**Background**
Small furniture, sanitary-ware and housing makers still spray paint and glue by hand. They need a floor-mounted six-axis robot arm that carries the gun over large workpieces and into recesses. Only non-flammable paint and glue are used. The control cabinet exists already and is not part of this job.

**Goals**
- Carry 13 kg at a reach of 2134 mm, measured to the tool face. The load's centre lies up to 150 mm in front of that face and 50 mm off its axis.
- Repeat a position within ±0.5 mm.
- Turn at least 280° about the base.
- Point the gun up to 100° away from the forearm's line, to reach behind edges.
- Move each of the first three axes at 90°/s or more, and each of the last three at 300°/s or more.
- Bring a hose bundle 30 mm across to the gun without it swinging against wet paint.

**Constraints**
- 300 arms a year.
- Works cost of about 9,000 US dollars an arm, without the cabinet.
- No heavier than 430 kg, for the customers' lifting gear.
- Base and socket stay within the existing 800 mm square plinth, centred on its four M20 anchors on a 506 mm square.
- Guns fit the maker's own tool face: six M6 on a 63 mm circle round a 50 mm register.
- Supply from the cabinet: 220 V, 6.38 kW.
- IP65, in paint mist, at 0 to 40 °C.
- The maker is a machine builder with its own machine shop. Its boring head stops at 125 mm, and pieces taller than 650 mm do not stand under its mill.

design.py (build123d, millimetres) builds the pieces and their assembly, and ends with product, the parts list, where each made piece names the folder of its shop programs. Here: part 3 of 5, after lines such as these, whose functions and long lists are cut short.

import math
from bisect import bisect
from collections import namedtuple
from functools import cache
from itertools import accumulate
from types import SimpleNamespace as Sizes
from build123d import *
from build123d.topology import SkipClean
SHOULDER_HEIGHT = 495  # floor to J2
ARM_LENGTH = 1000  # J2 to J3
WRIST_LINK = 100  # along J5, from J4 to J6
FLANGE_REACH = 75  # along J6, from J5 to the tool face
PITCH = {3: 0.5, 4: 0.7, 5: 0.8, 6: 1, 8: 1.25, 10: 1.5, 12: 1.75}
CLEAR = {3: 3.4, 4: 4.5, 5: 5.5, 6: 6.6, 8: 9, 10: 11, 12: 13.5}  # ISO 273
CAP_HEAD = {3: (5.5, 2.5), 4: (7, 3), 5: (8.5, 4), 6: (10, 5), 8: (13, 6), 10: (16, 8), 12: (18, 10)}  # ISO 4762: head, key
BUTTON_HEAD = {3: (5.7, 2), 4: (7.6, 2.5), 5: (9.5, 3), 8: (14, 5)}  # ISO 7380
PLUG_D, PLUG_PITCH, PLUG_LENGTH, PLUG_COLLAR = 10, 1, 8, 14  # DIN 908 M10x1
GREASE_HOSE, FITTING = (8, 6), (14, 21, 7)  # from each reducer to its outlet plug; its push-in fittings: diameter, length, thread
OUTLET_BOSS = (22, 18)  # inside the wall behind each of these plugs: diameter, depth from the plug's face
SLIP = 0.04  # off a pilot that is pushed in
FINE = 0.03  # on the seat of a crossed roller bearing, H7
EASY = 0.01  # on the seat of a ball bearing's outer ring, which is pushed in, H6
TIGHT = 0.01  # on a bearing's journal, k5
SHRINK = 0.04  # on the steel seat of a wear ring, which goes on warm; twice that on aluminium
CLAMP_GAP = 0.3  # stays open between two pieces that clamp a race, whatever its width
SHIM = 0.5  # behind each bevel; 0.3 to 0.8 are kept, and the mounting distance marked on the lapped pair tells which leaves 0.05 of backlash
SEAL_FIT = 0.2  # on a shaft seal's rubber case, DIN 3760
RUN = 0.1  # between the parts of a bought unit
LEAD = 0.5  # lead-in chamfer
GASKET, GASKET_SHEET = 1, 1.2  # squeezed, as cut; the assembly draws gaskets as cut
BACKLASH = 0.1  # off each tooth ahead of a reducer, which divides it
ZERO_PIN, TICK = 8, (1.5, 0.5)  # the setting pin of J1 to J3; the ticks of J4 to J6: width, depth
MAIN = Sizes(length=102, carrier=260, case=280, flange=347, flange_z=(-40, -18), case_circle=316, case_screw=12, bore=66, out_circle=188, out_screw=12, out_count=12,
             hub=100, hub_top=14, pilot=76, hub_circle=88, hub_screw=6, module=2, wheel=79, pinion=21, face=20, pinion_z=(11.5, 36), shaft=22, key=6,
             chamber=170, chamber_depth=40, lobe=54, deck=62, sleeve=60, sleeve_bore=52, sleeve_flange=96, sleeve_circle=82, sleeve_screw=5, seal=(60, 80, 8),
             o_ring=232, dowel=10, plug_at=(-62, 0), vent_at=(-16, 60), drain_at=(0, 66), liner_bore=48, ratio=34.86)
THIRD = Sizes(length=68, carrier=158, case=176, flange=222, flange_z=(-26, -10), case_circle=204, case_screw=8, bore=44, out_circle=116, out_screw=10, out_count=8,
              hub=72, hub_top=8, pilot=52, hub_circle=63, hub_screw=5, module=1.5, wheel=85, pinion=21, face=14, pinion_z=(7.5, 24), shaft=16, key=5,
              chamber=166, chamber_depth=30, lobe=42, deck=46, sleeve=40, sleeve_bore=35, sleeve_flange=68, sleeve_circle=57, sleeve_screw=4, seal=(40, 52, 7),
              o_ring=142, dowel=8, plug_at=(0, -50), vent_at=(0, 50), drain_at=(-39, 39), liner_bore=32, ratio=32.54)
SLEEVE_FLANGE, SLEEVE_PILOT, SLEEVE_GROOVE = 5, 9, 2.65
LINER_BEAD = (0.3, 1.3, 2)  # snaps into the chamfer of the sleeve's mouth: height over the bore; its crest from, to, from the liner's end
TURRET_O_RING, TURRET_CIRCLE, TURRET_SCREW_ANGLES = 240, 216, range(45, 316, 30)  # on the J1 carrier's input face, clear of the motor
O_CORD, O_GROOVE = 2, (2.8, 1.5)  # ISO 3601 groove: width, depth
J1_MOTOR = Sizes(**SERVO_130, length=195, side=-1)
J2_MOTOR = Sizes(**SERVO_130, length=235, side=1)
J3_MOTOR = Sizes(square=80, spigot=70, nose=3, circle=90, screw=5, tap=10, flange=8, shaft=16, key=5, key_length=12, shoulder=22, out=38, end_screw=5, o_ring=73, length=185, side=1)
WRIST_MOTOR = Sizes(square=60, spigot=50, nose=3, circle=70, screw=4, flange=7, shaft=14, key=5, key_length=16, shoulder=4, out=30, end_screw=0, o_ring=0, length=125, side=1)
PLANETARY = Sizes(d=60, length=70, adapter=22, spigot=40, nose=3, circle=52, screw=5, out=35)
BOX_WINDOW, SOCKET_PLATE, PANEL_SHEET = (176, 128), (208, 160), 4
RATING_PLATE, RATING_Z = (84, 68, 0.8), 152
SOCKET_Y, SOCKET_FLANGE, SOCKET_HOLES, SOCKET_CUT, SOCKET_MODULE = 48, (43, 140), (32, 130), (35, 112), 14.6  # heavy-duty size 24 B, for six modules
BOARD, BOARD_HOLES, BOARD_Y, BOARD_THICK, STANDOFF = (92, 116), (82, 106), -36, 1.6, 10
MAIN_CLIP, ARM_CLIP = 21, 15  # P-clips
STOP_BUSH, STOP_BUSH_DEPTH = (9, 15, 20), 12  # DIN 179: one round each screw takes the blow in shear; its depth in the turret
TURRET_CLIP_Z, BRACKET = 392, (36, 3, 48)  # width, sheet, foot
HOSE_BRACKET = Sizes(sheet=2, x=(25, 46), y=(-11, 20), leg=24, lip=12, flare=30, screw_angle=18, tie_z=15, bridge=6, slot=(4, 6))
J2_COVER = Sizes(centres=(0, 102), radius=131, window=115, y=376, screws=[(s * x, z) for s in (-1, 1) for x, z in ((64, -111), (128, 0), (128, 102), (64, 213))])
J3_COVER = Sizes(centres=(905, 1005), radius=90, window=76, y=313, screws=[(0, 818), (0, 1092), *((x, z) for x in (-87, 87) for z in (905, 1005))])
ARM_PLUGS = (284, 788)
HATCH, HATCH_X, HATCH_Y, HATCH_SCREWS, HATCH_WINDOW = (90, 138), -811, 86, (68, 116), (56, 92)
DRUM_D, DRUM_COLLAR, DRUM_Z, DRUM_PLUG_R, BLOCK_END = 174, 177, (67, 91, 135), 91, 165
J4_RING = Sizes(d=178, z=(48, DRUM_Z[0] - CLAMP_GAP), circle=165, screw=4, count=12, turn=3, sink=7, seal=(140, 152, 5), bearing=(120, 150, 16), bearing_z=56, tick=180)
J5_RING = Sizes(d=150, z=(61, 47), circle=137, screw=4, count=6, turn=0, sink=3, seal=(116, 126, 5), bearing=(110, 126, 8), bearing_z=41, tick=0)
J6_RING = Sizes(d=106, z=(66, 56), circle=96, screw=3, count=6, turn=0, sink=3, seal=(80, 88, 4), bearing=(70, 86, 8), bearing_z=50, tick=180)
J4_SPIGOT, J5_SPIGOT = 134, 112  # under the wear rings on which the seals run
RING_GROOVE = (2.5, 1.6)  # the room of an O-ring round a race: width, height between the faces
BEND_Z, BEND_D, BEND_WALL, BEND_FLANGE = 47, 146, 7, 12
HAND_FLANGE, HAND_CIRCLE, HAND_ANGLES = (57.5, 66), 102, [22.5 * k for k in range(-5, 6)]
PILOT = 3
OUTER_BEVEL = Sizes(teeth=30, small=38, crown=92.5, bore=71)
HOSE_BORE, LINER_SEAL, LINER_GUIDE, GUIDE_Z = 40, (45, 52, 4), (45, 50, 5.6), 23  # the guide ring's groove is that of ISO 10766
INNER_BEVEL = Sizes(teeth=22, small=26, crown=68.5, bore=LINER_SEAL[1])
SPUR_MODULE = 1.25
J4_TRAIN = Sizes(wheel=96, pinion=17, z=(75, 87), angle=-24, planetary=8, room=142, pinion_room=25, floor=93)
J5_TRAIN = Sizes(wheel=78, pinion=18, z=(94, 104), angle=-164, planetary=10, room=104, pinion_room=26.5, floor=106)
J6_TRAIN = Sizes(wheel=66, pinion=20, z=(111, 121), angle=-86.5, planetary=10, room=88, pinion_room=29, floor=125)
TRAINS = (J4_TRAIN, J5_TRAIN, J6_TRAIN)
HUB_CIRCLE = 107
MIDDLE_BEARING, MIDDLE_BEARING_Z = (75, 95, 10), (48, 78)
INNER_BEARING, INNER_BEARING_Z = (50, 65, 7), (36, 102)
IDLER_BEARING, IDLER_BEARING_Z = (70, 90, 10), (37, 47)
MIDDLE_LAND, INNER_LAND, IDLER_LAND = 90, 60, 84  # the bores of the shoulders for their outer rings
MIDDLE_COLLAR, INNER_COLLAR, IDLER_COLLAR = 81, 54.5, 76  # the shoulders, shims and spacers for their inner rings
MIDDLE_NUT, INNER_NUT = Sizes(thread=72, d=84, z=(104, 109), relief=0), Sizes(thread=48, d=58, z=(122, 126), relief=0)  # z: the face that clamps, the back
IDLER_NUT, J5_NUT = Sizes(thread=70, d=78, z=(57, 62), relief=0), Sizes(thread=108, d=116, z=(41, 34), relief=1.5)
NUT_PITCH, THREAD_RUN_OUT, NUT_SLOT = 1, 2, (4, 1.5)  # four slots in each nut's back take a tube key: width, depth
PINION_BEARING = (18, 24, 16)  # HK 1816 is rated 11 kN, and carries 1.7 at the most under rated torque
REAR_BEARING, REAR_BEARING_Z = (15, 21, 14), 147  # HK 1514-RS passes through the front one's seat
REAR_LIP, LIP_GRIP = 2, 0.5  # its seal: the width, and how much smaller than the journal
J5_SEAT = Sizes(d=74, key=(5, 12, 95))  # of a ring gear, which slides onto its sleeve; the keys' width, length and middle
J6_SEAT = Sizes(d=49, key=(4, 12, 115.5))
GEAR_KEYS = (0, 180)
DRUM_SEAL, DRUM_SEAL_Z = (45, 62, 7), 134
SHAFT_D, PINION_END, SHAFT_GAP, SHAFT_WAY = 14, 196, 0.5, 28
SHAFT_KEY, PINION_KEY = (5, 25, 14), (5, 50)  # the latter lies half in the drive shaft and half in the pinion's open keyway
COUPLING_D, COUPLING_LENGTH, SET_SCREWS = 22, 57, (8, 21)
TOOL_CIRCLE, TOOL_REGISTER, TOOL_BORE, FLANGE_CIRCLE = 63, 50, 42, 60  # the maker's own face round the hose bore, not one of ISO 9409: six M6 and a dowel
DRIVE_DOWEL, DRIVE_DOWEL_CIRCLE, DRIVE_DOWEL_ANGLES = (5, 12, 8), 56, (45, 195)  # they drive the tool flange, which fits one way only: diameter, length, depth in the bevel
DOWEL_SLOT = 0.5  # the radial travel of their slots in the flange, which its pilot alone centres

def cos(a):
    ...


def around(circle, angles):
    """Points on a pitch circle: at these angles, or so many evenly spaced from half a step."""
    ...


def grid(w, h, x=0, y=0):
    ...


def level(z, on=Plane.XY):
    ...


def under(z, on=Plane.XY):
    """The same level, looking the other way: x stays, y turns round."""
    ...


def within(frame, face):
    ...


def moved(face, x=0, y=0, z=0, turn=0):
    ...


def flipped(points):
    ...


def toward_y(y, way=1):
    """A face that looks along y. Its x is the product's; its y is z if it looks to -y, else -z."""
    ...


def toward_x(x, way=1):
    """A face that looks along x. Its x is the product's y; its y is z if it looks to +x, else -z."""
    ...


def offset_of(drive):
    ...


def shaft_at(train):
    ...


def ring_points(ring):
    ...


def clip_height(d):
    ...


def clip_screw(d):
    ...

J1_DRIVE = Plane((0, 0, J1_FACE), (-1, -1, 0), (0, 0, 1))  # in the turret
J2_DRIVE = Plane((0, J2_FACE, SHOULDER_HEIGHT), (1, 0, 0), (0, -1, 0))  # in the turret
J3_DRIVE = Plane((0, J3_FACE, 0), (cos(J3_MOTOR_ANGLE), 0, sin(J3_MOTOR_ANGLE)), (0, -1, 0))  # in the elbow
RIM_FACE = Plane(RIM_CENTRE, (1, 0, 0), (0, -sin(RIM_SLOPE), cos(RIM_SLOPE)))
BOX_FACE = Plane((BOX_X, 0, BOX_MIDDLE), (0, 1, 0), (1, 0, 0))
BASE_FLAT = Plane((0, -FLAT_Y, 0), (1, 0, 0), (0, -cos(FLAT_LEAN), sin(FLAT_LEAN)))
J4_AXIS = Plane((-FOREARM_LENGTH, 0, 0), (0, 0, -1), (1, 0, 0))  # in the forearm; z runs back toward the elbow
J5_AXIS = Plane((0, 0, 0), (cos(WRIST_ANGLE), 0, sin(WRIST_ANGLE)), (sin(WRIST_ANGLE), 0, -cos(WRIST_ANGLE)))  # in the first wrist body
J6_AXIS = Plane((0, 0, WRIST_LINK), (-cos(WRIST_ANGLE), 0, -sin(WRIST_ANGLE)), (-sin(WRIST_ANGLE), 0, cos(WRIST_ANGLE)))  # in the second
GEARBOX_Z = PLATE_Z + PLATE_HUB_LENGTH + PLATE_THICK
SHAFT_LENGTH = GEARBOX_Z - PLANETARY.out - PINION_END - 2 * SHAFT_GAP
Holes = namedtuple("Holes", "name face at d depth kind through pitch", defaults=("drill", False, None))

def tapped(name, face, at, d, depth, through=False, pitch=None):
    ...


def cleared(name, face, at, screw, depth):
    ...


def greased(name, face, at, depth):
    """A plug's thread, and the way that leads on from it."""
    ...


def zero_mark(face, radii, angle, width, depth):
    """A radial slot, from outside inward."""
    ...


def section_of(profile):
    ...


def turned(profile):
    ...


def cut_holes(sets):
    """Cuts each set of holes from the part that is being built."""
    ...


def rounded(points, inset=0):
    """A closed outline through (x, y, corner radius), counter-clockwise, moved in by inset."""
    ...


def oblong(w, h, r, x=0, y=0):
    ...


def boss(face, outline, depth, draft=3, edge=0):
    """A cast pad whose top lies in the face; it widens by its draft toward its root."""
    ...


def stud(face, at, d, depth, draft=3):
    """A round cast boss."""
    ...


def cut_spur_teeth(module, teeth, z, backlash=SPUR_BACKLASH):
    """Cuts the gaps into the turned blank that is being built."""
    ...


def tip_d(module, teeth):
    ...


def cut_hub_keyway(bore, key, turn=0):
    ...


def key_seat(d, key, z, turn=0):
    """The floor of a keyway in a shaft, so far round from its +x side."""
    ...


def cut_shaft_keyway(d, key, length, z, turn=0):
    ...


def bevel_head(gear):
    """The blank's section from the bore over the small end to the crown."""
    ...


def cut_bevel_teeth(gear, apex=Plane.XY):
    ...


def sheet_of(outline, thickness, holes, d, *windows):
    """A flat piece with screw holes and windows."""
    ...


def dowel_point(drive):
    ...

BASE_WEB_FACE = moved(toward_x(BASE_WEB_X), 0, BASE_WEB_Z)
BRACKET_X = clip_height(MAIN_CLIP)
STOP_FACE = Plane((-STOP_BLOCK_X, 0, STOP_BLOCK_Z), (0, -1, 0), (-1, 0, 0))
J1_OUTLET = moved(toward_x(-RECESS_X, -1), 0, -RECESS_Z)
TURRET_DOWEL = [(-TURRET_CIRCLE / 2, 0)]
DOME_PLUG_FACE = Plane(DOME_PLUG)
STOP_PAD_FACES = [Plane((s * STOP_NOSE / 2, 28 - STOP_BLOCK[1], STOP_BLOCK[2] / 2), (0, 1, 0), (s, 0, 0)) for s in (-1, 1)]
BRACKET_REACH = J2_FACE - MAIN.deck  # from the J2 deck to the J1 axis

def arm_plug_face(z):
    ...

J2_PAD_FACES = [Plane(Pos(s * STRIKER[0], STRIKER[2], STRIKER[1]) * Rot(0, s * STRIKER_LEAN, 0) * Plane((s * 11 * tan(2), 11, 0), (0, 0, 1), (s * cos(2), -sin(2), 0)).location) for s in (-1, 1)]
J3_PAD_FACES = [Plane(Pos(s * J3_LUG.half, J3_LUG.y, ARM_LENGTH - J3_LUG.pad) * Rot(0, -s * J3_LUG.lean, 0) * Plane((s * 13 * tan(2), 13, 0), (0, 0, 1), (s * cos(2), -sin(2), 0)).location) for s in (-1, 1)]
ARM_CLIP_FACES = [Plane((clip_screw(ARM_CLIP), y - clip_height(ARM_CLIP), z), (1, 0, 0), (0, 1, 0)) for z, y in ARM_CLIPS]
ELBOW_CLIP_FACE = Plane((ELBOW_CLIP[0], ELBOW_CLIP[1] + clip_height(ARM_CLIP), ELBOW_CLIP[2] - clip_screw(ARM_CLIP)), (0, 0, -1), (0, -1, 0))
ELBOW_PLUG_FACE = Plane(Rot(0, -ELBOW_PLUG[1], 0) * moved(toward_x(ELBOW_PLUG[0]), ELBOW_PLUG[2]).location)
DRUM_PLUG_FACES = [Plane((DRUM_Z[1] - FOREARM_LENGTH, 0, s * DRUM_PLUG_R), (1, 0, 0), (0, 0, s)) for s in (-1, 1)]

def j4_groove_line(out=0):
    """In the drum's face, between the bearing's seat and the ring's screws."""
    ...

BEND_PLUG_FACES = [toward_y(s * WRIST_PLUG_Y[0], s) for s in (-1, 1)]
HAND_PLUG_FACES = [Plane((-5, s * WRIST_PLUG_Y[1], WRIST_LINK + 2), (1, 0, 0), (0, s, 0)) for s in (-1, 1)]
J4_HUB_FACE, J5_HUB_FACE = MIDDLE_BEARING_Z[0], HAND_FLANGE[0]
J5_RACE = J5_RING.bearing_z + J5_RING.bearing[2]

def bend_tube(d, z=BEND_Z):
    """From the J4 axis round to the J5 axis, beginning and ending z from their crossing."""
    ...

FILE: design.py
def ring_profile(ring):
    """A bearing's clamp ring: it is centred on the outer race and seats on that alone, steel on steel. An O-ring closes the gap behind it, and its front carries the lip seal."""
    front, back = ring.z
    way = math.copysign(1, back - front)
    seal, (_, outer, width) = front + way * ring.seal[2], ring.bearing
    race, lip = ring.bearing_z + (width if way < 0 else 0), (ring.seal[0] + outer) / 2 - 1
    room, floor = outer + 2 * RING_GROOVE[0], back - way * (RING_GROOVE[1] - CLAMP_GAP)
    mouth = [(outer + FINE, back, 0.3)] if ring is J4_RING else [(room, back), (room, floor), (outer + FINE, floor, 0.3)]
    return [(ring.seal[1], front, 0.3), (ring.d, front, 1), (ring.d, back, LEAD), *mouth, (outer + FINE, race), (lip, race), (lip, seal), (ring.seal[1], seal)]


def ring_face(ring):
    return (under if ring.z[0] < ring.z[1] else level)(ring.z[0])


def ring_holes(ring):
    at = flipped(ring_points(ring)) if ring is J4_RING else ring_points(ring)
    return [Holes("counterbores", ring_face(ring), at, CAP_HEAD[ring.screw][0] + 0.5, ring.sink, "flat"), cleared("screws", ring_face(ring), at, ring.screw, abs(ring.z[0] - ring.z[1]))]


def ring_marks(ring):
    """A tick across the front; at J4 it runs on over the rim."""
    rim = [zero_mark(ring_face(ring), (ring.d / 2 + 3, ring.d / 2 + 1.5), ring.tick, 4, abs(ring.z[0] - ring.z[1]))] if ring is J4_RING else []
    return [zero_mark(ring_face(ring), (ring.d / 2 + 2, ring.seal[1] / 2 + 2), ring.tick, *TICK), *rim]


def bearing_ring(sizes):
    with BuildPart() as ring:
        revolve(section_of(ring_profile(sizes)), Axis.Z)
        cut_holes(ring_holes(sizes) + ring_marks(sizes))
    return ring.part


def make_j4_ring():
    return bearing_ring(J4_RING)


def make_j5_ring():
    return bearing_ring(J5_RING)


def make_j6_ring():
    return bearing_ring(J6_RING)


J4_WEAR_RING = [(J4_SPIGOT, BEND_Z, LEAD), (J4_RING.seal[0], BEND_Z, 0.3), (J4_RING.seal[0], J4_RING.bearing_z - 1, 1), (J4_SPIGOT, J4_RING.bearing_z - 1, 0.3)]
# That of J5 sits on the steel hub and stands over its face, where it centres the hand.
J5_WEAR_RING = [(J5_SPIGOT, J5_RACE + PILOT, LEAD), (J5_RING.seal[0], J5_RACE + PILOT, 0.3), (J5_RING.seal[0], J5_RING.z[0], 1), (J5_SPIGOT, J5_RING.z[0], 0.3)]


def make_j4_wear_ring():
    return turned_piece(J4_WEAR_RING)


def make_j5_wear_ring():
    return turned_piece(J5_WEAR_RING)


J6_RACE = J6_RING.bearing_z + J6_RING.bearing[2]
J6_HUB_FACE = J6_RACE + PILOT
TOOL_FLANGE = [(J6_RING.bearing[0], J6_RACE, 0.3), (76, J6_RACE), (76, J6_RACE + 1), (J6_RING.seal[0], J6_RACE + 1, LEAD), (J6_RING.seal[0], FLANGE_REACH, 1), (TOOL_REGISTER, FLANGE_REACH, LEAD),
               (TOOL_REGISTER, FLANGE_REACH - 6), (TOOL_BORE, FLANGE_REACH - 6, 1), (TOOL_BORE, J6_HUB_FACE + CLAMP_GAP), (J6_RING.bearing[0], J6_HUB_FACE + CLAMP_GAP)]
DRIVE_DOWELS = around(DRIVE_DOWEL_CIRCLE, DRIVE_DOWEL_ANGLES)
TOOL_FLANGE_BACK_HOLES = [Holes("dowel slot", under(J6_HUB_FACE + CLAMP_GAP), flipped([around(DRIVE_DOWEL_CIRCLE + s * DOWEL_SLOT, [angle])[0] for s in (-1, 1)]), DRIVE_DOWEL[0] + SLIP, 4.5, "slot")
                          for angle in DRIVE_DOWEL_ANGLES]
TOOL_FLANGE_HOLES = [Holes("counterbores", level(FLANGE_REACH), around(FLANGE_CIRCLE, 6), 7.5, 5, "flat"), cleared("screws", level(FLANGE_REACH), around(FLANGE_CIRCLE, 6), 4, FLANGE_REACH - J6_HUB_FACE),
                     tapped("tool", level(FLANGE_REACH), around(TOOL_CIRCLE, range(0, 360, 60)), 6, 8), Holes("tool dowel", level(FLANGE_REACH), around(TOOL_CIRCLE + 7, [15]), 4, 6, "ream"),
                     zero_mark(level(FLANGE_REACH), (J6_RING.seal[0] / 2 + 2, J6_RING.seal[0] / 2), J6_RING.tick, TICK[0], 6)]


def make_tool_flange():
    with BuildPart() as flange:
        revolve(section_of(TOOL_FLANGE), Axis.Z)
        cut_holes(TOOL_FLANGE_HOLES + TOOL_FLANGE_BACK_HOLES)
    return flange.part


# ================================================================ main gearing
def turned_piece(profile, holes=()):
    with BuildPart() as piece:
        revolve(section_of(profile), Axis.Z)
        cut_holes(holes)
    return piece.part


def centre_gear_profile(drive):
    z0, z1, tip = drive.hub_top, drive.hub_top + drive.face, tip_d(drive.module, drive.wheel)
    return [(drive.pilot, z0, LEAD), (tip, z0, LEAD), (tip, z1, LEAD), (drive.bore, z1, LEAD), (drive.bore, z0 + PILOT + 1), (drive.pilot, z0 + PILOT + 1)]


def centre_gear_holes(drive):
    top, at = level(drive.hub_top + drive.face), around(drive.hub_circle, 6)
    return [Holes("counterbores", top, at, CAP_HEAD[drive.hub_screw][0] + 1, drive.hub_screw + 0.5, "flat"), cleared("screws", top, at, drive.hub_screw, drive.face)]


def centre_gear(drive):
    with BuildPart() as gear:
        revolve(section_of(centre_gear_profile(drive)), Axis.Z)
        cut_holes(centre_gear_holes(drive))
        cut_spur_teeth(drive.module, drive.wheel, (drive.hub_top, drive.hub_top + drive.face), BACKLASH)
    return gear.part


@cache
def make_main_centre_gear():
    return centre_gear(MAIN)


def make_j3_centre_gear():
    return centre_gear(THIRD)


def pinion_profile(drive):
    (z0, z1), tip = drive.pinion_z, tip_d(drive.module, drive.pinion)
    return [(drive.shaft, z0, 0.3), (tip, z0, LEAD), (tip, z1, LEAD), (drive.shaft, z1, LEAD)]


def motor_pinion(drive):
    with BuildPart() as pinion:
        revolve(section_of(pinion_profile(drive)), Axis.Z)
        cut_hub_keyway(drive.shaft, drive.key)
        cut_spur_teeth(drive.module, drive.pinion, drive.pinion_z, BACKLASH)
    return pinion.part


@cache
def make_main_pinion():
    return motor_pinion(MAIN)


def make_j3_pinion():
    return motor_pinion(THIRD)


def sleeve_o_ring(drive):
    return round(drive.bore - 2 * O_GROOVE[1])


def sleeve_profile(drive):
    """Keeps the harness off the centre gear, and the grease off the harness."""
    face, end, pilot, floor = -drive.length, drive.deck + 4, drive.bore - SLIP, sleeve_o_ring(drive)
    z0, z1 = (face + (SLEEVE_PILOT + s * SLEEVE_GROOVE) / 2 for s in (-1, 1))
    return [(drive.sleeve_bore, face - SLEEVE_FLANGE, 2), (drive.sleeve_flange, face - SLEEVE_FLANGE, LEAD), (drive.sleeve_flange, face, LEAD), (pilot, face), (pilot, z0), (floor, z0), (floor, z1), (pilot, z1),
            (pilot, face + SLEEVE_PILOT, LEAD), (drive.sleeve, face + SLEEVE_PILOT), (drive.sleeve, end, 1), (drive.sleeve_bore, end, 1)]


def sleeve_holes(drive):
    return [cleared("screws", under(-drive.length - SLEEVE_FLANGE), around(drive.sleeve_circle, 4), drive.sleeve_screw, SLEEVE_FLANGE)]


@cache
def make_main_sleeve():
    return turned_piece(sleeve_profile(MAIN), sleeve_holes(MAIN))


def make_j3_sleeve():
    return turned_piece(sleeve_profile(THIRD), sleeve_holes(THIRD))


def sleeve_liner_profile(drive):
    """The harness slides on it as it twists. Acetal loses its press fit in the cold, so a collar holds it one way and a bead the other."""
    start, seat, d = -drive.length - SLEEVE_FLANGE - 1, drive.deck + 4, drive.sleeve_bore + 2 * SHRINK
    height, *crest = LINER_BEAD
    nose, over = drive.sleeve_bore - 2 * height, drive.sleeve_bore + 2 * height
    bead = [(nose, start), *((over, start + z) for z in crest), (d, start + crest[1] + height)]
    return [(drive.liner_bore, start, 0.8), *bead, (d, seat), (drive.sleeve, seat), (drive.sleeve, seat + 3, LEAD), (drive.liner_bore, seat + 3, 2)]


@cache
def make_main_sleeve_liner():
    return turned_piece(sleeve_liner_profile(MAIN))


def make_j3_sleeve_liner():
    return turned_piece(sleeve_liner_profile(THIRD))


# ================================================================ wrist gearing
def half_pitch(gear):
    """An apex that puts a tooth, not a gap, at the mesh."""
    return Plane.XY.rotated((0, 0, 180 / gear.teeth))


PINION_KEY_Z = PINION_END + SHAFT_GAP


def pinion_span(train):
    return train.z[0] + 0.5, train.z[1] + 0.5


def pinion_shaft_profile(train):
    """The needles run on two plain journals; the gearbox holds the line endwise."""
    (z0, z1), tip, front, rear, step = pinion_span(train), tip_d(SPUR_MODULE, train.pinion), PINION_BEARING[0], REAR_BEARING[0], REAR_BEARING_Z - 3
    return [(0, z0), (tip, z0, LEAD), (tip, z1), (front, z1), (front, step, 1), (rear, step), (rear, BLOCK_END), (SHAFT_D - SLIP, BLOCK_END + 2), (SHAFT_D - SLIP, PINION_END, LEAD), (0, PINION_END)]


def pinion_shaft(train):
    with BuildPart() as shaft:
        revolve(section_of(pinion_shaft_profile(train)), Axis.Z)
        cut_shaft_keyway(SHAFT_D, *PINION_KEY, PINION_KEY_Z)
        cut_spur_teeth(SPUR_MODULE, train.pinion, pinion_span(train))
    return shaft.part


def make_j4_pinion():
    return pinion_shaft(J4_TRAIN)


def make_j5_pinion():
    return pinion_shaft(J5_TRAIN)


def make_j6_pinion():
    return pinion_shaft(J6_TRAIN)


DRIVE_SHAFT = [(0, 0), (SHAFT_D - SLIP, 0, LEAD), (SHAFT_D - SLIP, COUPLING_LENGTH / 2), (SHAFT_D + 1, COUPLING_LENGTH / 2), (SHAFT_D + 1, SHAFT_LENGTH - COUPLING_LENGTH / 2),
               (SHAFT_D - SLIP, SHAFT_LENGTH - COUPLING_LENGTH / 2), (SHAFT_D - SLIP, SHAFT_LENGTH, LEAD), (0, SHAFT_LENGTH)]
SHAFT_KEYS = [(*PINION_KEY, 0), (*SHAFT_KEY[:2], SHAFT_LENGTH - SHAFT_KEY[2])]
COUPLING = [(SHAFT_D, -COUPLING_LENGTH / 2, 0.3), (COUPLING_D, -COUPLING_LENGTH / 2, LEAD), (COUPLING_D, COUPLING_LENGTH / 2, LEAD), (SHAFT_D, COUPLING_LENGTH / 2, 0.3)]
COUPLING_SIDE = Plane((-COUPLING_D / 2, 0, 0), (0, 0, -1), (-1, 0, 0))
COUPLING_HOLES = [tapped("set screws", COUPLING_SIDE, [(z, 0) for z in SET_SCREWS], 4, 5, True)]  # its other half is bonded to the drive shaft


@cache
def make_drive_shaft():
    with BuildPart() as shaft:
        revolve(section_of(DRIVE_SHAFT), Axis.Z)
        for key in SHAFT_KEYS:
            cut_shaft_keyway(SHAFT_D, *key)
    return shaft.part


@cache
def make_coupling():
    with BuildPart() as coupling:
        revolve(section_of(COUPLING), Axis.Z)
        cut_hub_keyway(SHAFT_D, SHAFT_KEY[0])
        cut_holes(COUPLING_HOLES)
    return coupling.part


J4_SHOULDER, J5_SHOULDER, J6_SHOULDER = J4_RING.bearing_z + J4_RING.bearing[2], J5_RING.bearing_z, J6_RING.bearing_z
MIDDLE_SEAT = MIDDLE_BEARING_Z[1] + MIDDLE_BEARING[2]
INNER_SEAT = INNER_BEARING_Z[1] + INNER_BEARING[2]
OUTER_BACK, INNER_BACK, INNER_END = 34, 32, DRUM_SEAL_Z + 1
MIDDLE_SHIM_Z, INNER_SHIM_Z, IDLER_SHIM_Z = MIDDLE_BEARING_Z[0] - SHIM, INNER_BEARING_Z[0] - SHIM, (IDLER_BEARING_Z[0] - SHIM, J5_HUB_FACE - SHIM)
MIDDLE_SPAN, INNER_SPAN = (MIDDLE_BEARING_Z[0] + MIDDLE_BEARING[2], MIDDLE_BEARING_Z[1]), (INNER_BEARING_Z[0] + INNER_BEARING[2], INNER_BEARING_Z[1])  # between each pair's rings
GUIDE_END = GUIDE_Z + LINER_GUIDE[2]
J4_HUB_BORE, J5_HUB_BORE = MIDDLE_BEARING[1] + EASY, IDLER_BEARING[1] + EASY

J4_HUB = [(J4_HUB_BORE, J4_HUB_FACE, LEAD), (J4_RING.bearing[0] - SLIP, J4_HUB_FACE, LEAD), (J4_RING.bearing[0] - SLIP, J4_RING.bearing_z), (J4_RING.bearing[0] + TIGHT, J4_RING.bearing_z),
          (J4_RING.bearing[0] + TIGHT, J4_SHOULDER), (128, J4_SHOULDER, 0.3), (128, J4_TRAIN.z[0], LEAD), (MIDDLE_BEARING[1] - EASY, J4_TRAIN.z[0]), (MIDDLE_BEARING[1] - EASY, MIDDLE_SPAN[1], 0.3),
          (MIDDLE_LAND, MIDDLE_SPAN[1]), (MIDDLE_LAND, MIDDLE_SPAN[0]), (J4_HUB_BORE, MIDDLE_SPAN[0])]
J4_HUB_HOLES = [cleared("screws", level(J4_TRAIN.z[0]), around(HUB_CIRCLE, 8), 5, J4_TRAIN.z[0] - J4_HUB_FACE)]
J4_TIP, J5_TIP, J6_TIP = (tip_d(SPUR_MODULE, train.wheel) for train in TRAINS)
J4_GEAR = [(J4_HUB_BORE, J4_TRAIN.z[0], LEAD), (J4_TIP, J4_TRAIN.z[0], LEAD), (J4_TIP, J4_TRAIN.z[1], LEAD), (J4_HUB_BORE, J4_TRAIN.z[1], 0.3)]
J4_GEAR_HOLES = [cleared("screws", level(J4_TRAIN.z[1]), around(HUB_CIRCLE, 8), 5, J4_TRAIN.z[1] - J4_TRAIN.z[0])]
J5_GEAR = [(J5_SEAT.d, MIDDLE_SEAT, LEAD), (81.5, MIDDLE_SEAT), (86, MIDDLE_SEAT + 2.25), (86, J5_TRAIN.z[0]), (J5_TIP, J5_TRAIN.z[0], LEAD), (J5_TIP, J5_TRAIN.z[1], LEAD), (J5_SEAT.d, J5_TRAIN.z[1], 0.3)]
J6_GEAR = [(J6_SEAT.d, INNER_SEAT, LEAD), (55, INNER_SEAT), (59, J6_TRAIN.z[0]), (J6_TIP, J6_TRAIN.z[0], LEAD), (J6_TIP, J6_TRAIN.z[1], LEAD), (62, J6_TRAIN.z[1]), (62, INNER_NUT.z[0], LEAD), (J6_SEAT.d, INNER_NUT.z[0], 0.3)]
MIDDLE_SLEEVE = [*bevel_head(OUTER_BEVEL), (OUTER_BEVEL.crown, OUTER_BACK, LEAD), (MIDDLE_COLLAR, OUTER_BACK), (MIDDLE_COLLAR, MIDDLE_SHIM_Z), (MIDDLE_BEARING[0], MIDDLE_SHIM_Z),
                 (MIDDLE_BEARING[0], MIDDLE_SEAT - 1), (J5_SEAT.d - 2 * EASY, MIDDLE_SEAT - CLAMP_GAP), (J5_SEAT.d - 2 * EASY, MIDDLE_NUT.z[0] - THREAD_RUN_OUT - LEAD),
                 (MIDDLE_NUT.thread, MIDDLE_NUT.z[0] - THREAD_RUN_OUT), (MIDDLE_NUT.thread, INNER_SEAT, LEAD), (INNER_BEARING[1] + EASY, INNER_SEAT, LEAD), (INNER_BEARING[1] + EASY, INNER_SPAN[1]),
                 (INNER_LAND, INNER_SPAN[1]), (INNER_LAND, INNER_SPAN[0]), (INNER_BEARING[1] + EASY, INNER_SPAN[0]), (INNER_BEARING[1] + EASY, INNER_BACK + 1.5, LEAD), (OUTER_BEVEL.bore, INNER_BACK + 1.5)]
INNER_HEAD = [(HOSE_BORE, GUIDE_END), (LINER_GUIDE[1], GUIDE_END), (LINER_GUIDE[1], GUIDE_Z), (INNER_BEVEL.bore, GUIDE_Z), *bevel_head(INNER_BEVEL)]
INNER_SLEEVE = [*INNER_HEAD, (INNER_BEVEL.crown, INNER_BACK, LEAD), (INNER_COLLAR, INNER_BACK), (INNER_COLLAR, INNER_SHIM_Z), (INNER_BEARING[0], INNER_SHIM_Z), (INNER_BEARING[0], INNER_SEAT - 1),
                (J6_SEAT.d - 2 * EASY, INNER_SEAT - CLAMP_GAP), (J6_SEAT.d - 2 * EASY, INNER_NUT.z[0] - THREAD_RUN_OUT - LEAD), (INNER_NUT.thread, INNER_NUT.z[0] - THREAD_RUN_OUT), (INNER_NUT.thread, INNER_NUT.z[1], LEAD),
                (DRUM_SEAL[0], INNER_NUT.z[1]), (DRUM_SEAL[0], INNER_END, 1), (HOSE_BORE, INNER_END, 1)]
# It holds both of the idler's bearings. Its own nut clamps the crossed roller's inner race, so the hand is screwed down solid on its face.
J5_HUB = [*bevel_head(OUTER_BEVEL), (OUTER_BEVEL.crown, OUTER_BACK), (J5_NUT.thread, OUTER_BACK, LEAD), (J5_NUT.thread, J5_SHOULDER + LEAD), (J5_RING.bearing[0] + TIGHT, J5_SHOULDER + LEAD, 0.3),
          (J5_RING.bearing[0] + TIGHT, J5_RACE), (115, J5_RACE), (115, J5_RACE + PILOT), (J5_SPIGOT + SHRINK, J5_RACE + PILOT), (J5_SPIGOT + SHRINK, J5_HUB_FACE, LEAD),
          (IDLER_BEARING[1] + 2 * RING_GROOVE[0], J5_HUB_FACE), (IDLER_BEARING[1] + 2 * RING_GROOVE[0], J5_HUB_FACE - RING_GROOVE[1]), (J5_HUB_BORE, J5_HUB_FACE - RING_GROOVE[1], 0.3),
          (J5_HUB_BORE, IDLER_SHIM_Z[0]), (IDLER_LAND, IDLER_SHIM_Z[0]), (IDLER_COLLAR + 2, OUTER_BACK - 1), (OUTER_BEVEL.bore, OUTER_BACK - 1)]
J5_HUB_HOLES = [tapped("hand", level(J5_HUB_FACE), around(HAND_CIRCLE, HAND_ANGLES), 4, 11)]
IDLER = [*INNER_HEAD, (INNER_BEVEL.crown, OUTER_BACK), (IDLER_COLLAR, OUTER_BACK, LEAD), (IDLER_COLLAR, IDLER_BEARING_Z[0]), (IDLER_BEARING[0], IDLER_BEARING_Z[0]), (IDLER_BEARING[0], IDLER_NUT.z[0] - 1),
         (IDLER_NUT.thread - 2 * FINE, IDLER_NUT.z[0] - CLAMP_GAP), (IDLER_NUT.thread - 2 * FINE, IDLER_NUT.z[1]), (INNER_BEVEL.crown, IDLER_NUT.z[1] + 1), *((d, WRIST_LINK - z) for d, z in INNER_HEAD[::-1])]
OUTPUT_BEVEL = [*INNER_HEAD, (INNER_BEVEL.crown, J6_RING.bearing_z - 4), (75, J6_RING.bearing_z - 4, LEAD), (75, J6_SHOULDER), (J6_RING.bearing[0] + TIGHT, J6_SHOULDER), (J6_RING.bearing[0] + TIGHT, J6_RACE),
                (J6_RING.bearing[0] - SLIP, J6_RACE), (J6_RING.bearing[0] - SLIP, J6_HUB_FACE, LEAD), (HOSE_BORE, J6_HUB_FACE, LEAD)]
OUTPUT_BEVEL_HOLES = [tapped("flange", level(J6_HUB_FACE), around(FLANGE_CIRCLE, 6), 4, 9), Holes("dowels", level(J6_HUB_FACE), DRIVE_DOWELS, *DRIVE_DOWEL[::2], "ream")]


def make_j4_hub():
    return turned_piece(J4_HUB, J4_HUB_HOLES)


def make_j4_gear():
    with BuildPart() as gear:
        revolve(section_of(J4_GEAR), Axis.Z)
        cut_holes(J4_GEAR_HOLES)
        cut_spur_teeth(SPUR_MODULE, J4_TRAIN.wheel, J4_TRAIN.z)
    return gear.part


def make_j5_gear():
    with BuildPart() as gear:
        revolve(section_of(J5_GEAR), Axis.Z)
        for turn in GEAR_KEYS:
            cut_hub_keyway(J5_SEAT.d, J5_SEAT.key[0], turn)
        cut_spur_teeth(SPUR_MODULE, J5_TRAIN.wheel, J5_TRAIN.z)
    return gear.part


def make_j6_gear():
    with BuildPart() as gear:
        revolve(section_of(J6_GEAR), Axis.Z)
        for turn in GEAR_KEYS:
            cut_hub_keyway(J6_SEAT.d, J6_SEAT.key[0], turn)
        cut_spur_teeth(SPUR_MODULE, J6_TRAIN.wheel, J6_TRAIN.z)
    return gear.part


def make_middle_sleeve():
    with BuildPart() as sleeve:
        revolve(section_of(MIDDLE_SLEEVE), Axis.Z)
        for turn in GEAR_KEYS:
            cut_shaft_keyway(J5_SEAT.d, *J5_SEAT.key, turn)
        cut_bevel_teeth(OUTER_BEVEL, half_pitch(OUTER_BEVEL))
    return sleeve.part


def make_inner_sleeve():
    with BuildPart() as sleeve:
        revolve(section_of(INNER_SLEEVE), Axis.Z)
        for turn in GEAR_KEYS:
            cut_shaft_keyway(J6_SEAT.d, *J6_SEAT.key, turn)
        cut_bevel_teeth(INNER_BEVEL, half_pitch(INNER_BEVEL))
    return sleeve.part


def make_j5_hub():
    with BuildPart() as hub:
        revolve(section_of(J5_HUB), Axis.Z)
        cut_holes(J5_HUB_HOLES)
        cut_bevel_teeth(OUTER_BEVEL)
    return hub.part


def make_idler():
    with BuildPart() as idler:
        revolve(section_of(IDLER), Axis.Z)
        cut_bevel_teeth(INNER_BEVEL)
        cut_bevel_teeth(INNER_BEVEL, under(WRIST_LINK))
    return idler.part


def make_output_bevel():
    with BuildPart() as bevel:
        revolve(section_of(OUTPUT_BEVEL), Axis.Z)
        cut_holes(OUTPUT_BEVEL_HOLES)
        cut_bevel_teeth(INNER_BEVEL, half_pitch(INNER_BEVEL))
    return bevel.part


def make_middle_shim():
    return washer(MIDDLE_BEARING[0] + 0.2, MIDDLE_COLLAR, SHIM)


def make_inner_shim():
    return washer(INNER_BEARING[0] + 0.2, INNER_COLLAR, SHIM)


def make_idler_shim():
    return washer(IDLER_LAND, IDLER_BEARING[1] - 0.2, SHIM)


def spacer_profile(journal, d, span, stock=0):
    """Between a pair's inner rings. It is ground as long as the land between their outer rings, so no shim alters the preload."""
    return [(journal + RUN, span[0] - stock, 0.3), (d, span[0] - stock), (d, span[1] + stock), (journal + RUN, span[1] + stock, 0.3)]


MIDDLE_SPACER, INNER_SPACER = (MIDDLE_BEARING[0], MIDDLE_COLLAR, MIDDLE_SPAN), (INNER_BEARING[0], INNER_COLLAR, INNER_SPAN)


def make_middle_spacer():
    return turned_piece(spacer_profile(*MIDDLE_SPACER))


def make_inner_spacer():
    return turned_piece(spacer_profile(*INNER_SPACER))


def thread_span(nut):
    """From the nut's back to where its thread ends."""
    face, back = nut.z
    return back, face + math.copysign(nut.relief, back - face)


def nut_profile(nut):
    (face, back), end = nut.z, thread_span(nut)[1]
    return [(nut.thread, end), *[(nut.thread + 2, end), (nut.thread + 2, face)] * bool(nut.relief), (nut.d, face, LEAD), (nut.d, back, LEAD), (nut.thread, back)]


def nut_back(nut):
    return (level if nut.z[0] < nut.z[1] else under)(nut.z[1])


def nut_slots(nut):
    return [Holes("slot", nut_back(nut), [around(d, [angle])[0] for d in (nut.d + 6, nut.thread - 4)], *NUT_SLOT, "slot") for angle in range(45, 360, 90)]


def lock_nut(nut):
    return turned_piece(nut_profile(nut), nut_slots(nut))


def make_middle_nut():
    return lock_nut(MIDDLE_NUT)


def make_inner_nut():
    return lock_nut(INNER_NUT)


def make_idler_nut():
    return lock_nut(IDLER_NUT)


def make_j5_nut():
    return lock_nut(J5_NUT)


LINER_D, LINER_BEND, LINER_END = LINER_SEAL[0], 17, GUIDE_END - 0.5
LINER_AXES = (Plane.XY, J5_AXIS)


@cache
def make_bore_liner():
    """Keeps the paint hoses out of the bevels' teeth, and the grease out of the hose bore. Each ground end runs in a bevel's seal and guide ring."""
    with BuildPart() as liner:
        add(bend_tube(LINER_D, LINER_BEND))
        add(bend_tube(HOSE_BORE, LINER_BEND), mode=Mode.SUBTRACT)
        add([axis * turned([(HOSE_BORE, LINER_BEND), (LINER_D, LINER_BEND), (LINER_D, LINER_END, LEAD), (HOSE_BORE, LINER_END)]) for axis in LINER_AXES])
    return liner.part


# ================================================================ bought units
def face_groove(bore, z, way):
    """An O-ring's groove in a turned section, from the inside out; it sinks along way."""
    width, depth = O_GROOVE
    inner = bore + O_CORD - width
    return [(inner, z), (inner, z + way * depth), (inner + 2 * width, z + way * depth), (inner + 2 * width, z)]


def race(d, z, h):
    return [(d, z - abs(h)), (d + 2 * h, z), (d, z + abs(h))]


def carrier_holes(drive):
    far = under(-drive.length)
    both = [tapped("input face", Plane.XY, around(TURRET_CIRCLE, 12), 12, 22), Holes("dowel", Plane.XY, TURRET_DOWEL, drive.dowel, 10, "flat")] if drive is MAIN else []
    return [tapped("output", far, around(drive.out_circle, drive.out_count), drive.out_screw, 2 * drive.out_screw), tapped("sleeve", far, around(drive.sleeve_circle, 4), drive.sleeve_screw, 10),
            Holes("dowel", far, dowel_point(drive), drive.dowel, 10, "flat"), *greased("grease outlet", far, [drive.drain_at], drive.length + 1), *both]


def hub_holes(drive):
    return [tapped("centre gear", level(drive.hub_top), around(drive.hub_circle, 6), drive.hub_screw, 14)]


def main_races(drive, d):
    return [p for f in (0.8, 0.2) for p in race(d, -f * drive.length, -5)]


def reducer_case(drive):
    (f0, f1), bore, d, z0, z1 = drive.flange_z, drive.carrier - SLIP + RUN, drive.case - SLIP, 6 - drive.length, -6
    on_base = face_groove(drive.case + 5, f0, 1)[::-1] if drive is MAIN else []
    return turned_piece([(bore, z0), *main_races(drive, bore), (bore, z1), (d, z1, 1), (d, f1), *face_groove(drive.case + 5, f1, -1), (drive.flange, f1, 1), (drive.flange, f0, 1), *on_base, (d, f0), (d, z0, 1)],
                        [cleared("screws", level(f1), around(drive.case_circle, 12), drive.case_screw, f1 - f0)])


def reducer_carrier(drive):
    d, z0 = drive.carrier - SLIP, -drive.length
    under_turret = face_groove(TURRET_O_RING, 0, -1)[::-1] if drive is MAIN else []
    return turned_piece([(drive.bore, z0, LEAD), *face_groove(drive.o_ring, z0, 1), (d, z0, 1), *main_races(drive, d), (d, 0, 1), *under_turret, (drive.hub + RUN, 0), *race(drive.hub + RUN, -12, 4)[::-1],
                         (drive.hub + RUN, -25), (drive.bore, -25)], carrier_holes(drive))


def reducer_input(drive):
    top, pilot = drive.hub_top, drive.pilot - SLIP
    return turned_piece([(drive.bore, -24), (drive.hub, -24), *race(drive.hub, -12, 4), (drive.hub, top, LEAD), (pilot, top), (pilot, top + PILOT, LEAD), (drive.bore, top + PILOT)], hub_holes(drive))


def rotor_profile(motor, play=0):
    neck, drum, z0, z1 = motor.shaft + 6 + play, 0.55 * motor.square + play, 2 * motor.flange - play / 2, 0.6 * motor.length + play / 2
    return [(neck, -motor.shoulder), (neck, z0), (drum, z0), (drum, z1), (0, z1)]


def motor_key_z(motor):
    return -(motor.out + motor.shoulder) / 2


def rotor_holes(motor):
    return [tapped("end", under(-motor.out), [(0, 0)], motor.end_screw, 2.4 * motor.end_screw)] if motor.end_screw else []


def motor_sockets(motor):
    """The mouths of the power and the encoder socket, looking the way the plugs come out."""
    if motor.square > 100:
        return [Plane((-28, motor.side * (motor.square / 2 + 18), motor.length - back), (0, 0, 1), (-1, 0, 0)) for back in (72, 24)]
    return [Plane((x, motor.side * (motor.square / 2 + 7), motor.length - 30), (1, 0, 0), (0, 0, -1)) for x in (-11, 11)]


def servo_case(motor):
    """Flange, stator, brake and encoder cap."""
    screws, cap = around(motor.circle, 4), 0.22 * motor.length
    with BuildPart() as case:
        with BuildSketch():
            RectangleRounded(motor.square, motor.square, motor.screw)
        extrude(amount=motor.flange)
        with BuildSketch(level(motor.flange)) as stator:
            Rectangle(motor.square, motor.square)
            chamfer(stator.vertices(), 0.2 * motor.square)
            with Locations(*screws):
                Circle(1.25 * motor.screw, mode=Mode.SUBTRACT)
        extrude(amount=motor.length - cap - motor.flange)
        with BuildSketch(level(motor.length - cap)):
            RegularPolygon(motor.square / 2 - 2, 8, major_radius=False, rotation=22.5)
        extrude(amount=cap)
        chamfer(case.faces().sort_by(Axis.Z)[-1].edges(), 3)
        add(turned([(0, -motor.nose), (motor.spigot - SLIP, -motor.nose, LEAD), (motor.spigot - SLIP, 0), (0, 0)]))
        for mouth, d in zip(motor_sockets(motor), (26, 20)):
            if motor.square > 100:
                add(stud(mouth, (0, 0), d, 42, 0))
                add(boss(level(-17, mouth), oblong(d - 3, 26, 3, 0, -10 * motor.side), 22, 0))
            else:
                add(boss(mouth, oblong(19, 18, 2, 0, 3 * motor.side), 20, 0))
        if motor.o_ring:
            add(turned(face_groove(motor.o_ring, 0, 1)), mode=Mode.SUBTRACT)
        add(turned([(0, -motor.shoulder), *rotor_profile(motor, RUN)]), mode=Mode.SUBTRACT)
        cut_holes([cleared("screws", level(motor.flange), screws, motor.screw, motor.flange)])
    return case.part


def servo_rotor(motor):
    d = motor.shaft - SLIP / 2
    with BuildPart() as rotor:
        revolve(section_of([(0, -motor.out), (d, -motor.out, LEAD), (d, -motor.shoulder), *rotor_profile(motor)]), Axis.Z)
        cut_shaft_keyway(motor.shaft, motor.key, motor.key_length, motor_key_z(motor))
        cut_holes(rotor_holes(motor))
    return rotor.part


GEARBOX_HOLES = [tapped("mounting", under(0), around(PLANETARY.circle, 4), PLANETARY.screw, 10), tapped("motor", level(PLANETARY.length), around(WRIST_MOTOR.circle, 4), WRIST_MOTOR.screw, 11),
                 Holes("motor seat", level(PLANETARY.length), [(0, 0)], WRIST_MOTOR.spigot, WRIST_MOTOR.shoulder + 1, "seat")]
SUN_Z = 34


def planet_carrier(play=0):
    return [(17 + play, -PLANETARY.nose - 2), (17 + play, 12 - play / 2), (42 + play, 12 - play / 2), (42 + play, SUN_Z + play / 2)]


def sun_hub(play=0):
    return [(26 + play, SUN_Z + 0.5), *race(26 + play, SUN_Z + 14, 3), (26 + play, PLANETARY.length - WRIST_MOTOR.shoulder - 0.5)]


def gearbox_case():
    adapter = PLANETARY.length - PLANETARY.adapter
    with BuildPart() as case:
        revolve(section_of([(0, -PLANETARY.nose), (PLANETARY.spigot - SLIP, -PLANETARY.nose, LEAD), (PLANETARY.spigot - SLIP, 0), (PLANETARY.d, 0, LEAD), (PLANETARY.d, adapter, LEAD), (0, adapter)]), Axis.Z)
        with BuildSketch(level(adapter)):
            RectangleRounded(WRIST_MOTOR.square, WRIST_MOTOR.square, WRIST_MOTOR.screw)
        extrude(amount=PLANETARY.adapter)
        add(turned([(0, -PLANETARY.nose - 2), *planet_carrier(RUN), *sun_hub(RUN), (0, sun_hub()[-1][1])]), mode=Mode.SUBTRACT)
        cut_holes(GEARBOX_HOLES)
    return case.part


def gearbox_output():
    with BuildPart() as output:
        revolve(section_of([(0, -PLANETARY.out), (SHAFT_D - SLIP, -PLANETARY.out, LEAD), (SHAFT_D - SLIP, -PLANETARY.nose - 2), *planet_carrier(), (0, SUN_Z)]), Axis.Z)
        cut_shaft_keyway(SHAFT_D, *SHAFT_KEY[:2], SHAFT_KEY[2] - PLANETARY.out)
    return output.part


def gearbox_input():
    with BuildPart() as sun:
        revolve(section_of([(WRIST_MOTOR.shaft, SUN_Z + 0.5), *sun_hub(), (WRIST_MOTOR.shaft, sun_hub()[-1][1], LEAD)]), Axis.Z)
        cut_hub_keyway(WRIST_MOTOR.shaft, WRIST_MOTOR.key)
    return sun.part


@cache
def bearing_outer(bore, outer, width):
    middle, land = (bore + outer) / 2 + RUN / 2, outer - (outer - bore) / 3
    return turned_piece([(outer, 0, 0.3), (land, 0), (land, 0.4), (middle, 0.4), *race(middle, width / 2, (outer - bore) / 8), (middle, width - 0.4), (land, width - 0.4), (land, width), (outer, width, 0.3)])


@cache
def bearing_inner(bore, outer, width):
    middle, land = (bore + outer) / 2 - RUN / 2, bore + (outer - bore) / 3
    return turned_piece([(bore, 0, 0.3), (land, 0), (land, 0.4), (middle, 0.4), *race(middle, width / 2, (outer - bore) / 8), (middle, width - 0.4), (land, width - 0.4), (land, width), (bore, width, 0.3)])


@cache
def needle_cup(bore, outer, width):
    return turned_piece([(bore + 0.8, 0), (outer, 0, LEAD), (outer, width, LEAD), (bore + 0.8, width), (bore + 0.8, width - 1), (outer - 2, width - 1), (outer - 2, 1), (bore + 0.8, 1)])


@cache
def needle_cage(bore, outer, width):
    """The needles and their cage as one ring"""
    inside, outside = bore + 2 * EASY, outer - 2 - 2 * EASY
    return turned_piece([(inside, 1 + RUN), (outside, 1 + RUN), (outside, width - 1 - RUN), (inside, width - 1 - RUN)])


def needle_lip(bore, outer, width):
    """The seal inside the cup's rear rim, with its lip as moulded: the journal spreads it."""
    back, lip = width - 1, bore - LIP_GRIP
    return turned_piece([(lip, back - REAR_LIP + 0.4), (bore + 0.8, back - REAR_LIP), (bore + 1.6, back - 0.8), (outer - 3, back - 0.8), (outer - 3, back - REAR_LIP), (outer - 2, back - REAR_LIP), (outer - 2, back), (bore + 0.8, back)])


@cache
def shaft_seal(d, outer, width):
    """DIN 3760 A: the air side lies on z = 0."""
    shape = [(0.93, 0), (1, 0.1), (1, 0.9), (0.93, 1), (0.72, 1), (0.72, 0.28), (0.3, 0.28), (0.26, 0.45), (0.38, 0.65), (0.3, 0.95), (0.2, 0.95), (0, 0.72), (0.16, 0.28), (0.18, 0)]
    return turned_piece([(d + a * (outer + SEAL_FIT - d), b * width) for a, b in shape])


@cache
def o_ring(bore):
    with BuildPart() as ring:
        Torus((bore + O_CORD) / 2, O_CORD / 2)
    return ring.part


def make_j4_o_ring():
    with BuildPart() as ring:
        line = j4_groove_line()
        with BuildSketch(Plane(line @ 0, z_dir=line % 0)):
            Circle(O_CORD / 2)
        sweep(path=line)
    return ring.part


def cut_socket(across, z, depth):
    with BuildSketch(level(z)) as hexagon:
        RegularPolygon(across / 2, 6, major_radius=False)
    extrude(hexagon.sketch, -depth, mode=Mode.SUBTRACT)


@cache
def screw(standard, d, length):
    shank = [(0, -length), (d, -length, min(0.6, PITCH[d] * 0.8)), (d, 0)]
    with BuildPart() as part:
        if standard == "ISO4762":
            head, key = CAP_HEAD[d]
            revolve(section_of([*shank, (head, 0), (head, d, 0.1 * d), (0, d)]), Axis.Z)
            cut_socket(key, d, 0.55 * d)
        elif standard == "ISO7380":
            (head, key), h = BUTTON_HEAD[d], 0.55 * d
            revolve(section_of([*shank, (head, 0), (head, 0.15 * h), (0.9 * head, 0.4 * h), (0.68 * head, 0.76 * h), (0.4 * head, h), (0, h)]), Axis.Z)
            cut_socket(key, h, 0.6 * h)
        else:
            revolve(section_of([*shank, (0, 0)]), Axis.Z)
            cut_socket(d / 2, 0, 0.4 * d)
    return part.part


@cache
def make_screw_plug():
    with BuildPart() as plug:
        revolve(section_of([(0, -PLUG_LENGTH), (PLUG_D, -PLUG_LENGTH, 0.7), (PLUG_D, 0), (PLUG_COLLAR, 0), (PLUG_COLLAR, 3, LEAD), (0, 3)]), Axis.Z)
        cut_socket(5, 3, 5)
    return plug.part


@cache
def washer(bore, d, thickness):
    return turned_piece([(bore, 0), (d, 0), (d, thickness), (bore, thickness)])


def make_stop_bush():
    bore, d, length = STOP_BUSH
    return turned_piece([(bore, 0), (d, 0, LEAD), (d, length, LEAD), (bore, length, 1)])


def make_hose_fitting():
    """A round body with a release collar; a hexagon key drives it from inside."""
    d, length, thread = FITTING
    with BuildPart() as fitting:
        revolve(section_of([(4, -thread), (PLUG_D, -thread, 0.7), (PLUG_D, 0), (d, 0), (d, length - 3, LEAD), (d - 4, length - 3), (d - 4, length - 1.5), (d - 1, length - 1.5), (d - 1, length),
                            (GREASE_HOSE[1], length), (GREASE_HOSE[1], 4), (4, 4)]), Axis.Z)
        cut_socket(GREASE_HOSE[1], 4, 4 + thread)
    return fitting.part


def make_liner_guide():
    bore, d, width = LINER_GUIDE
    with BuildPart() as guide:
        revolve(section_of([(bore + SLIP, 0), (d - RUN, 0), (d - RUN, width - RUN), (bore + SLIP, width - RUN)]), Axis.Z, 356)
    return guide.part


def make_clip_nut():
    with BuildPart() as nut:
        with BuildSketch():
            RegularPolygon(5, 6, major_radius=False)
            Circle(3, mode=Mode.SUBTRACT)
        extrude(amount=5.2)
    return nut.part


STANDOFF_HOLES = [tapped("screw", level(STANDOFF), [(0, 0)], 3, 6)]


@cache
def make_standoff():
    with BuildPart() as standoff:
        with BuildSketch():
            RegularPolygon(2.75, 6, major_radius=False)
        extrude(amount=STANDOFF)
        Cylinder(1.5, PANEL_SHEET, align=(Align.CENTER, Align.CENTER, Align.MAX))
        cut_holes(STANDOFF_HOLES)
    return standoff.part


@cache
def parallel_key(width, length):
    with BuildPart() as key:
        with BuildSketch():
            SlotOverall(length, width)
        extrude(amount=width)
    return key.part


CLIP_WIDTH, CLIP_BAND, CLIP_LINER, CLIP_LEGS = 15, 1, 1.8, 2.2


@cache
def clip_band(d):
    r, bend, end, upper = clip_height(d) - CLIP_BAND / 2, 2, clip_screw(d) + CLIP_WIDTH / 2, CLIP_LEGS - CLIP_BAND / 2
    fall = math.degrees(math.asin((clip_height(d) - upper - bend) / (r + bend)))
    with BuildPart() as band:
        with BuildLine(Plane.XZ) as path:
            Line((end, CLIP_BAND / 2), (0, CLIP_BAND / 2))
            CenterArc((0, clip_height(d)), r, -90, -270 - fall)
            CenterArc(((r + bend) * cos(fall), upper + bend), bend, 180 - fall, 90 + fall)
            Line(((r + bend) * cos(fall), upper), (end, upper))
        with BuildSketch(Plane((end, 0, CLIP_BAND / 2), (0, 1, 0), (-1, 0, 0))):
            Rectangle(CLIP_WIDTH, CLIP_BAND)
        sweep(path=path.line)
        with Locations((clip_screw(d), 0)):
            Cylinder(3.2, 10, mode=Mode.SUBTRACT)
        fillet(band.edges().filter_by(Axis.Z).group_by(Axis.X)[-1], 0.4 * CLIP_WIDTH)
    return band.part


@cache
def clip_liner(d):
    with BuildPart() as liner:
        with BuildSketch(Plane.YZ) as channel:
            with Locations((0, (CLIP_BAND + CLIP_LINER - 0.8) / 2)):
                Rectangle(CLIP_WIDTH + 2.4, CLIP_BAND + CLIP_LINER + 0.8)
            with Locations((0, CLIP_BAND / 2)):
                Rectangle(CLIP_WIDTH + 0.1, CLIP_BAND + 0.1, mode=Mode.SUBTRACT)
            with Locations((0, -0.5)):
                Rectangle(CLIP_WIDTH - 4, 1.2, mode=Mode.SUBTRACT)
        extrude(amount=d / 4 + 3.3)
        revolve(channel.sketch, Axis((0, 0, clip_height(d)), (0, 1, 0)), 274 + 1.2 * d)
        split(bisect_by=Plane.XY)
    return liner.part


SOCKET_FOOT, SOCKET_BODY, SOCKET_BACK = 4.5, (43, 120, 29), 16

def make_socket():
    """Bulkhead housing of size 24 B with its two locking levers and a frame of crimp modules."""
    w, length, h = SOCKET_BODY
    with BuildPart() as socket:
        add(sheet_of(rounded(oblong(*SOCKET_FLANGE, 4)), SOCKET_FOOT, grid(*SOCKET_HOLES), CLEAR[4]))
        add(boss(level(h), oblong(w - 1, length, 6), h, 0, 1))
        add(boss(level(h), oblong(w - 7, length - 8, 3), 14, 0), mode=Mode.SUBTRACT)
        add(boss(level(h - 2), oblong(SOCKET_CUT[0] - 2, SOCKET_CUT[1] - 6, 2), h - 2 + SOCKET_BACK, 0))
        for s in (-1, 1):
            lever = [(s * (length / 2 + y), z, r) for y, z, r in ((-24, 9, 4), (-2, 14, 2), (15, 38, 4), (5, 46, 4), (-22, 24, 4))]
            for x in (-w / 2 - 4, w / 2 - 1):
                extrude(toward_x(x) * Face(rounded(lever[::s])), 5, dir=(1, 0, 0))
            add(stud(toward_x(w / 2), (s * (length / 2 + 7), 38), 8, w, 0))
    return socket.part


# ================================================================ places, as drawn
def at(face, x=0, y=0, z=0, turn=0):
    return moved(face, x, y, z, turn).location


def seats(face, points):
    return [moved(face, *p) for p in points]


def point(face, x=0, y=0, z=0):
    return [round(v, 3) for v in face.from_local_coords((x, y, z))]


def way(face, x=0, y=0, z=1):
    return [round(v, 6) for v in face.x_dir * x + face.y_dir * y + face.z_dir * z]


def mesh_turn(train):
    """Turns a pinion so that its teeth lie in the wheel's gaps, and its coupling's set screws face the hatch."""
    (x, y), pitch = shaft_at(train), 360 / train.pinion
    meshed = train.angle + 180 + (180 + train.angle * train.wheel) % 360 / train.pinion
    return meshed + pitch * round((math.degrees(math.atan2(y + HATCH_Y + 10, x)) - meshed) / pitch)


FLOOR = Plane.XY
ARM = level(SHOULDER_HEIGHT)
ELBOW = level(SHOULDER_HEIGHT + ARM_LENGTH)
J1, J2, J3 = J1_DRIVE, J2_DRIVE, within(ELBOW, J3_DRIVE)
J4 = within(ELBOW, J4_AXIS)
J5 = within(J4, J5_AXIS)
J6 = within(J5, J6_AXIS)
MAIN_AXES = [("J1", J1, MAIN, J1_MOTOR), ("J2", J2, MAIN, J2_MOTOR), ("J3", J3, THIRD, J3_MOTOR)]
MOTORS = [moved(axis, offset_of(drive), 0, drive.deck) for _, axis, drive, _ in MAIN_AXES]
MOTOR_KEYS = [within(face, key_seat(motor.shaft, motor.key, motor_key_z(motor))) for face, (*_, motor) in zip(MOTORS, MAIN_AXES)]
PINION_WASHERS = [moved(under(drive.pinion_z[0], axis), offset_of(drive)) for _, axis, drive, _ in MAIN_AXES]
LINES = [moved(J4, *shaft_at(train), 0, mesh_turn(train)) for train in TRAINS]  # the three shafts through the forearm
SHAFTS = [level(PINION_END + SHAFT_GAP, line) for line in LINES]
COUPLINGS = [face for shaft in SHAFTS for face in (shaft, under(SHAFT_LENGTH, shaft))]
GEARBOXES = [moved(J4, *shaft_at(train), GEARBOX_Z) for train in TRAINS]
WRIST_MOTORS = [level(PLANETARY.length, gearbox) for gearbox in GEARBOXES]
PINION_KEYS, REAR_KEYS = ([within(shaft, key_seat(SHAFT_D, width, z)) for shaft in SHAFTS] for width, _, z in SHAFT_KEYS)
GEARBOX_KEYS = [within(line, key_seat(SHAFT_D, SHAFT_KEY[0], GEARBOX_Z - PLANETARY.out + SHAFT_KEY[2])) for line in LINES]
WRIST_MOTOR_KEYS = [within(motor, key_seat(WRIST_MOTOR.shaft, WRIST_MOTOR.key, motor_key_z(WRIST_MOTOR))) for motor in WRIST_MOTORS]
MIDDLE_KEYS, INNER_KEYS = ([within(J4, key_seat(seat.d, *seat.key[::2], turn)) for turn in GEAR_KEYS] for seat in (J5_SEAT, J6_SEAT))
PINION_BEARINGS, REAR_BEARINGS = [level(train.floor, line) for line, train in zip(LINES, TRAINS)], [level(REAR_BEARING_Z, line) for line in LINES]
PANEL = level(GASKET, BOX_FACE)
SOCKET = moved(PANEL, SOCKET_Y, 0, PANEL_SHEET)
BOARD_FACE = moved(under(-STANDOFF, PANEL), BOARD_Y)
RATING_FACE = moved(BASE_FLAT, 0, RATING_Z)
BRACKET_FACE = moved(J2, BRACKET_X, TURRET_CLIP_Z - SHOULDER_HEIGHT, MAIN.deck)
HOSE_BRACKET_FACE = moved(under(-MAIN.length - SLEEVE_FLANGE, J1), turn=45 - HOSE_BRACKET.screw_angle)
MAIN_CLIPS = [BASE_WEB_FACE, within(BRACKET_FACE, Plane((0, 0, BRACKET_REACH), (0, 0, -1), (-1, 0, 0)))]
SMALL_CLIPS = [moved(within(frame, face), -clip_screw(ARM_CLIP)) for frame, face in (*((ARM, face) for face in ARM_CLIP_FACES), (ELBOW, ELBOW_CLIP_FACE))]
PADS = [*(within(STOP_FACE, face) for face in STOP_PAD_FACES), *(within(ARM, face) for face in J2_PAD_FACES + J3_PAD_FACES)]
OUTLETS = [J1_OUTLET, *(within(ARM, arm_plug_face(z)) for z in ARM_PLUGS)]
FITTINGS = [*(moved(under(-drive.length, axis), *drive.drain_at) for _, axis, drive, _ in MAIN_AXES), *(under(-OUTLET_BOSS[1], face) for face in OUTLETS)]
PLUGS = [*(moved(axis, *drive.plug_at, drive.deck) for _, axis, drive, _ in MAIN_AXES), *OUTLETS, *(within(J4, face) for face in BEND_PLUG_FACES), *(within(J5, face) for face in HAND_PLUG_FACES),
         *(moved(axis, *drive.vent_at, drive.deck) for _, axis, drive, _ in MAIN_AXES), *(within(ELBOW, face) for face in (ELBOW_PLUG_FACE, *DRUM_PLUG_FACES)), within(level(GASKET, RIM_FACE), DOME_PLUG_FACE)]
ARM_COVERS = [within(ARM, toward_y(cover.y + GASKET, -1)) for cover in (J2_COVER, J3_COVER)]
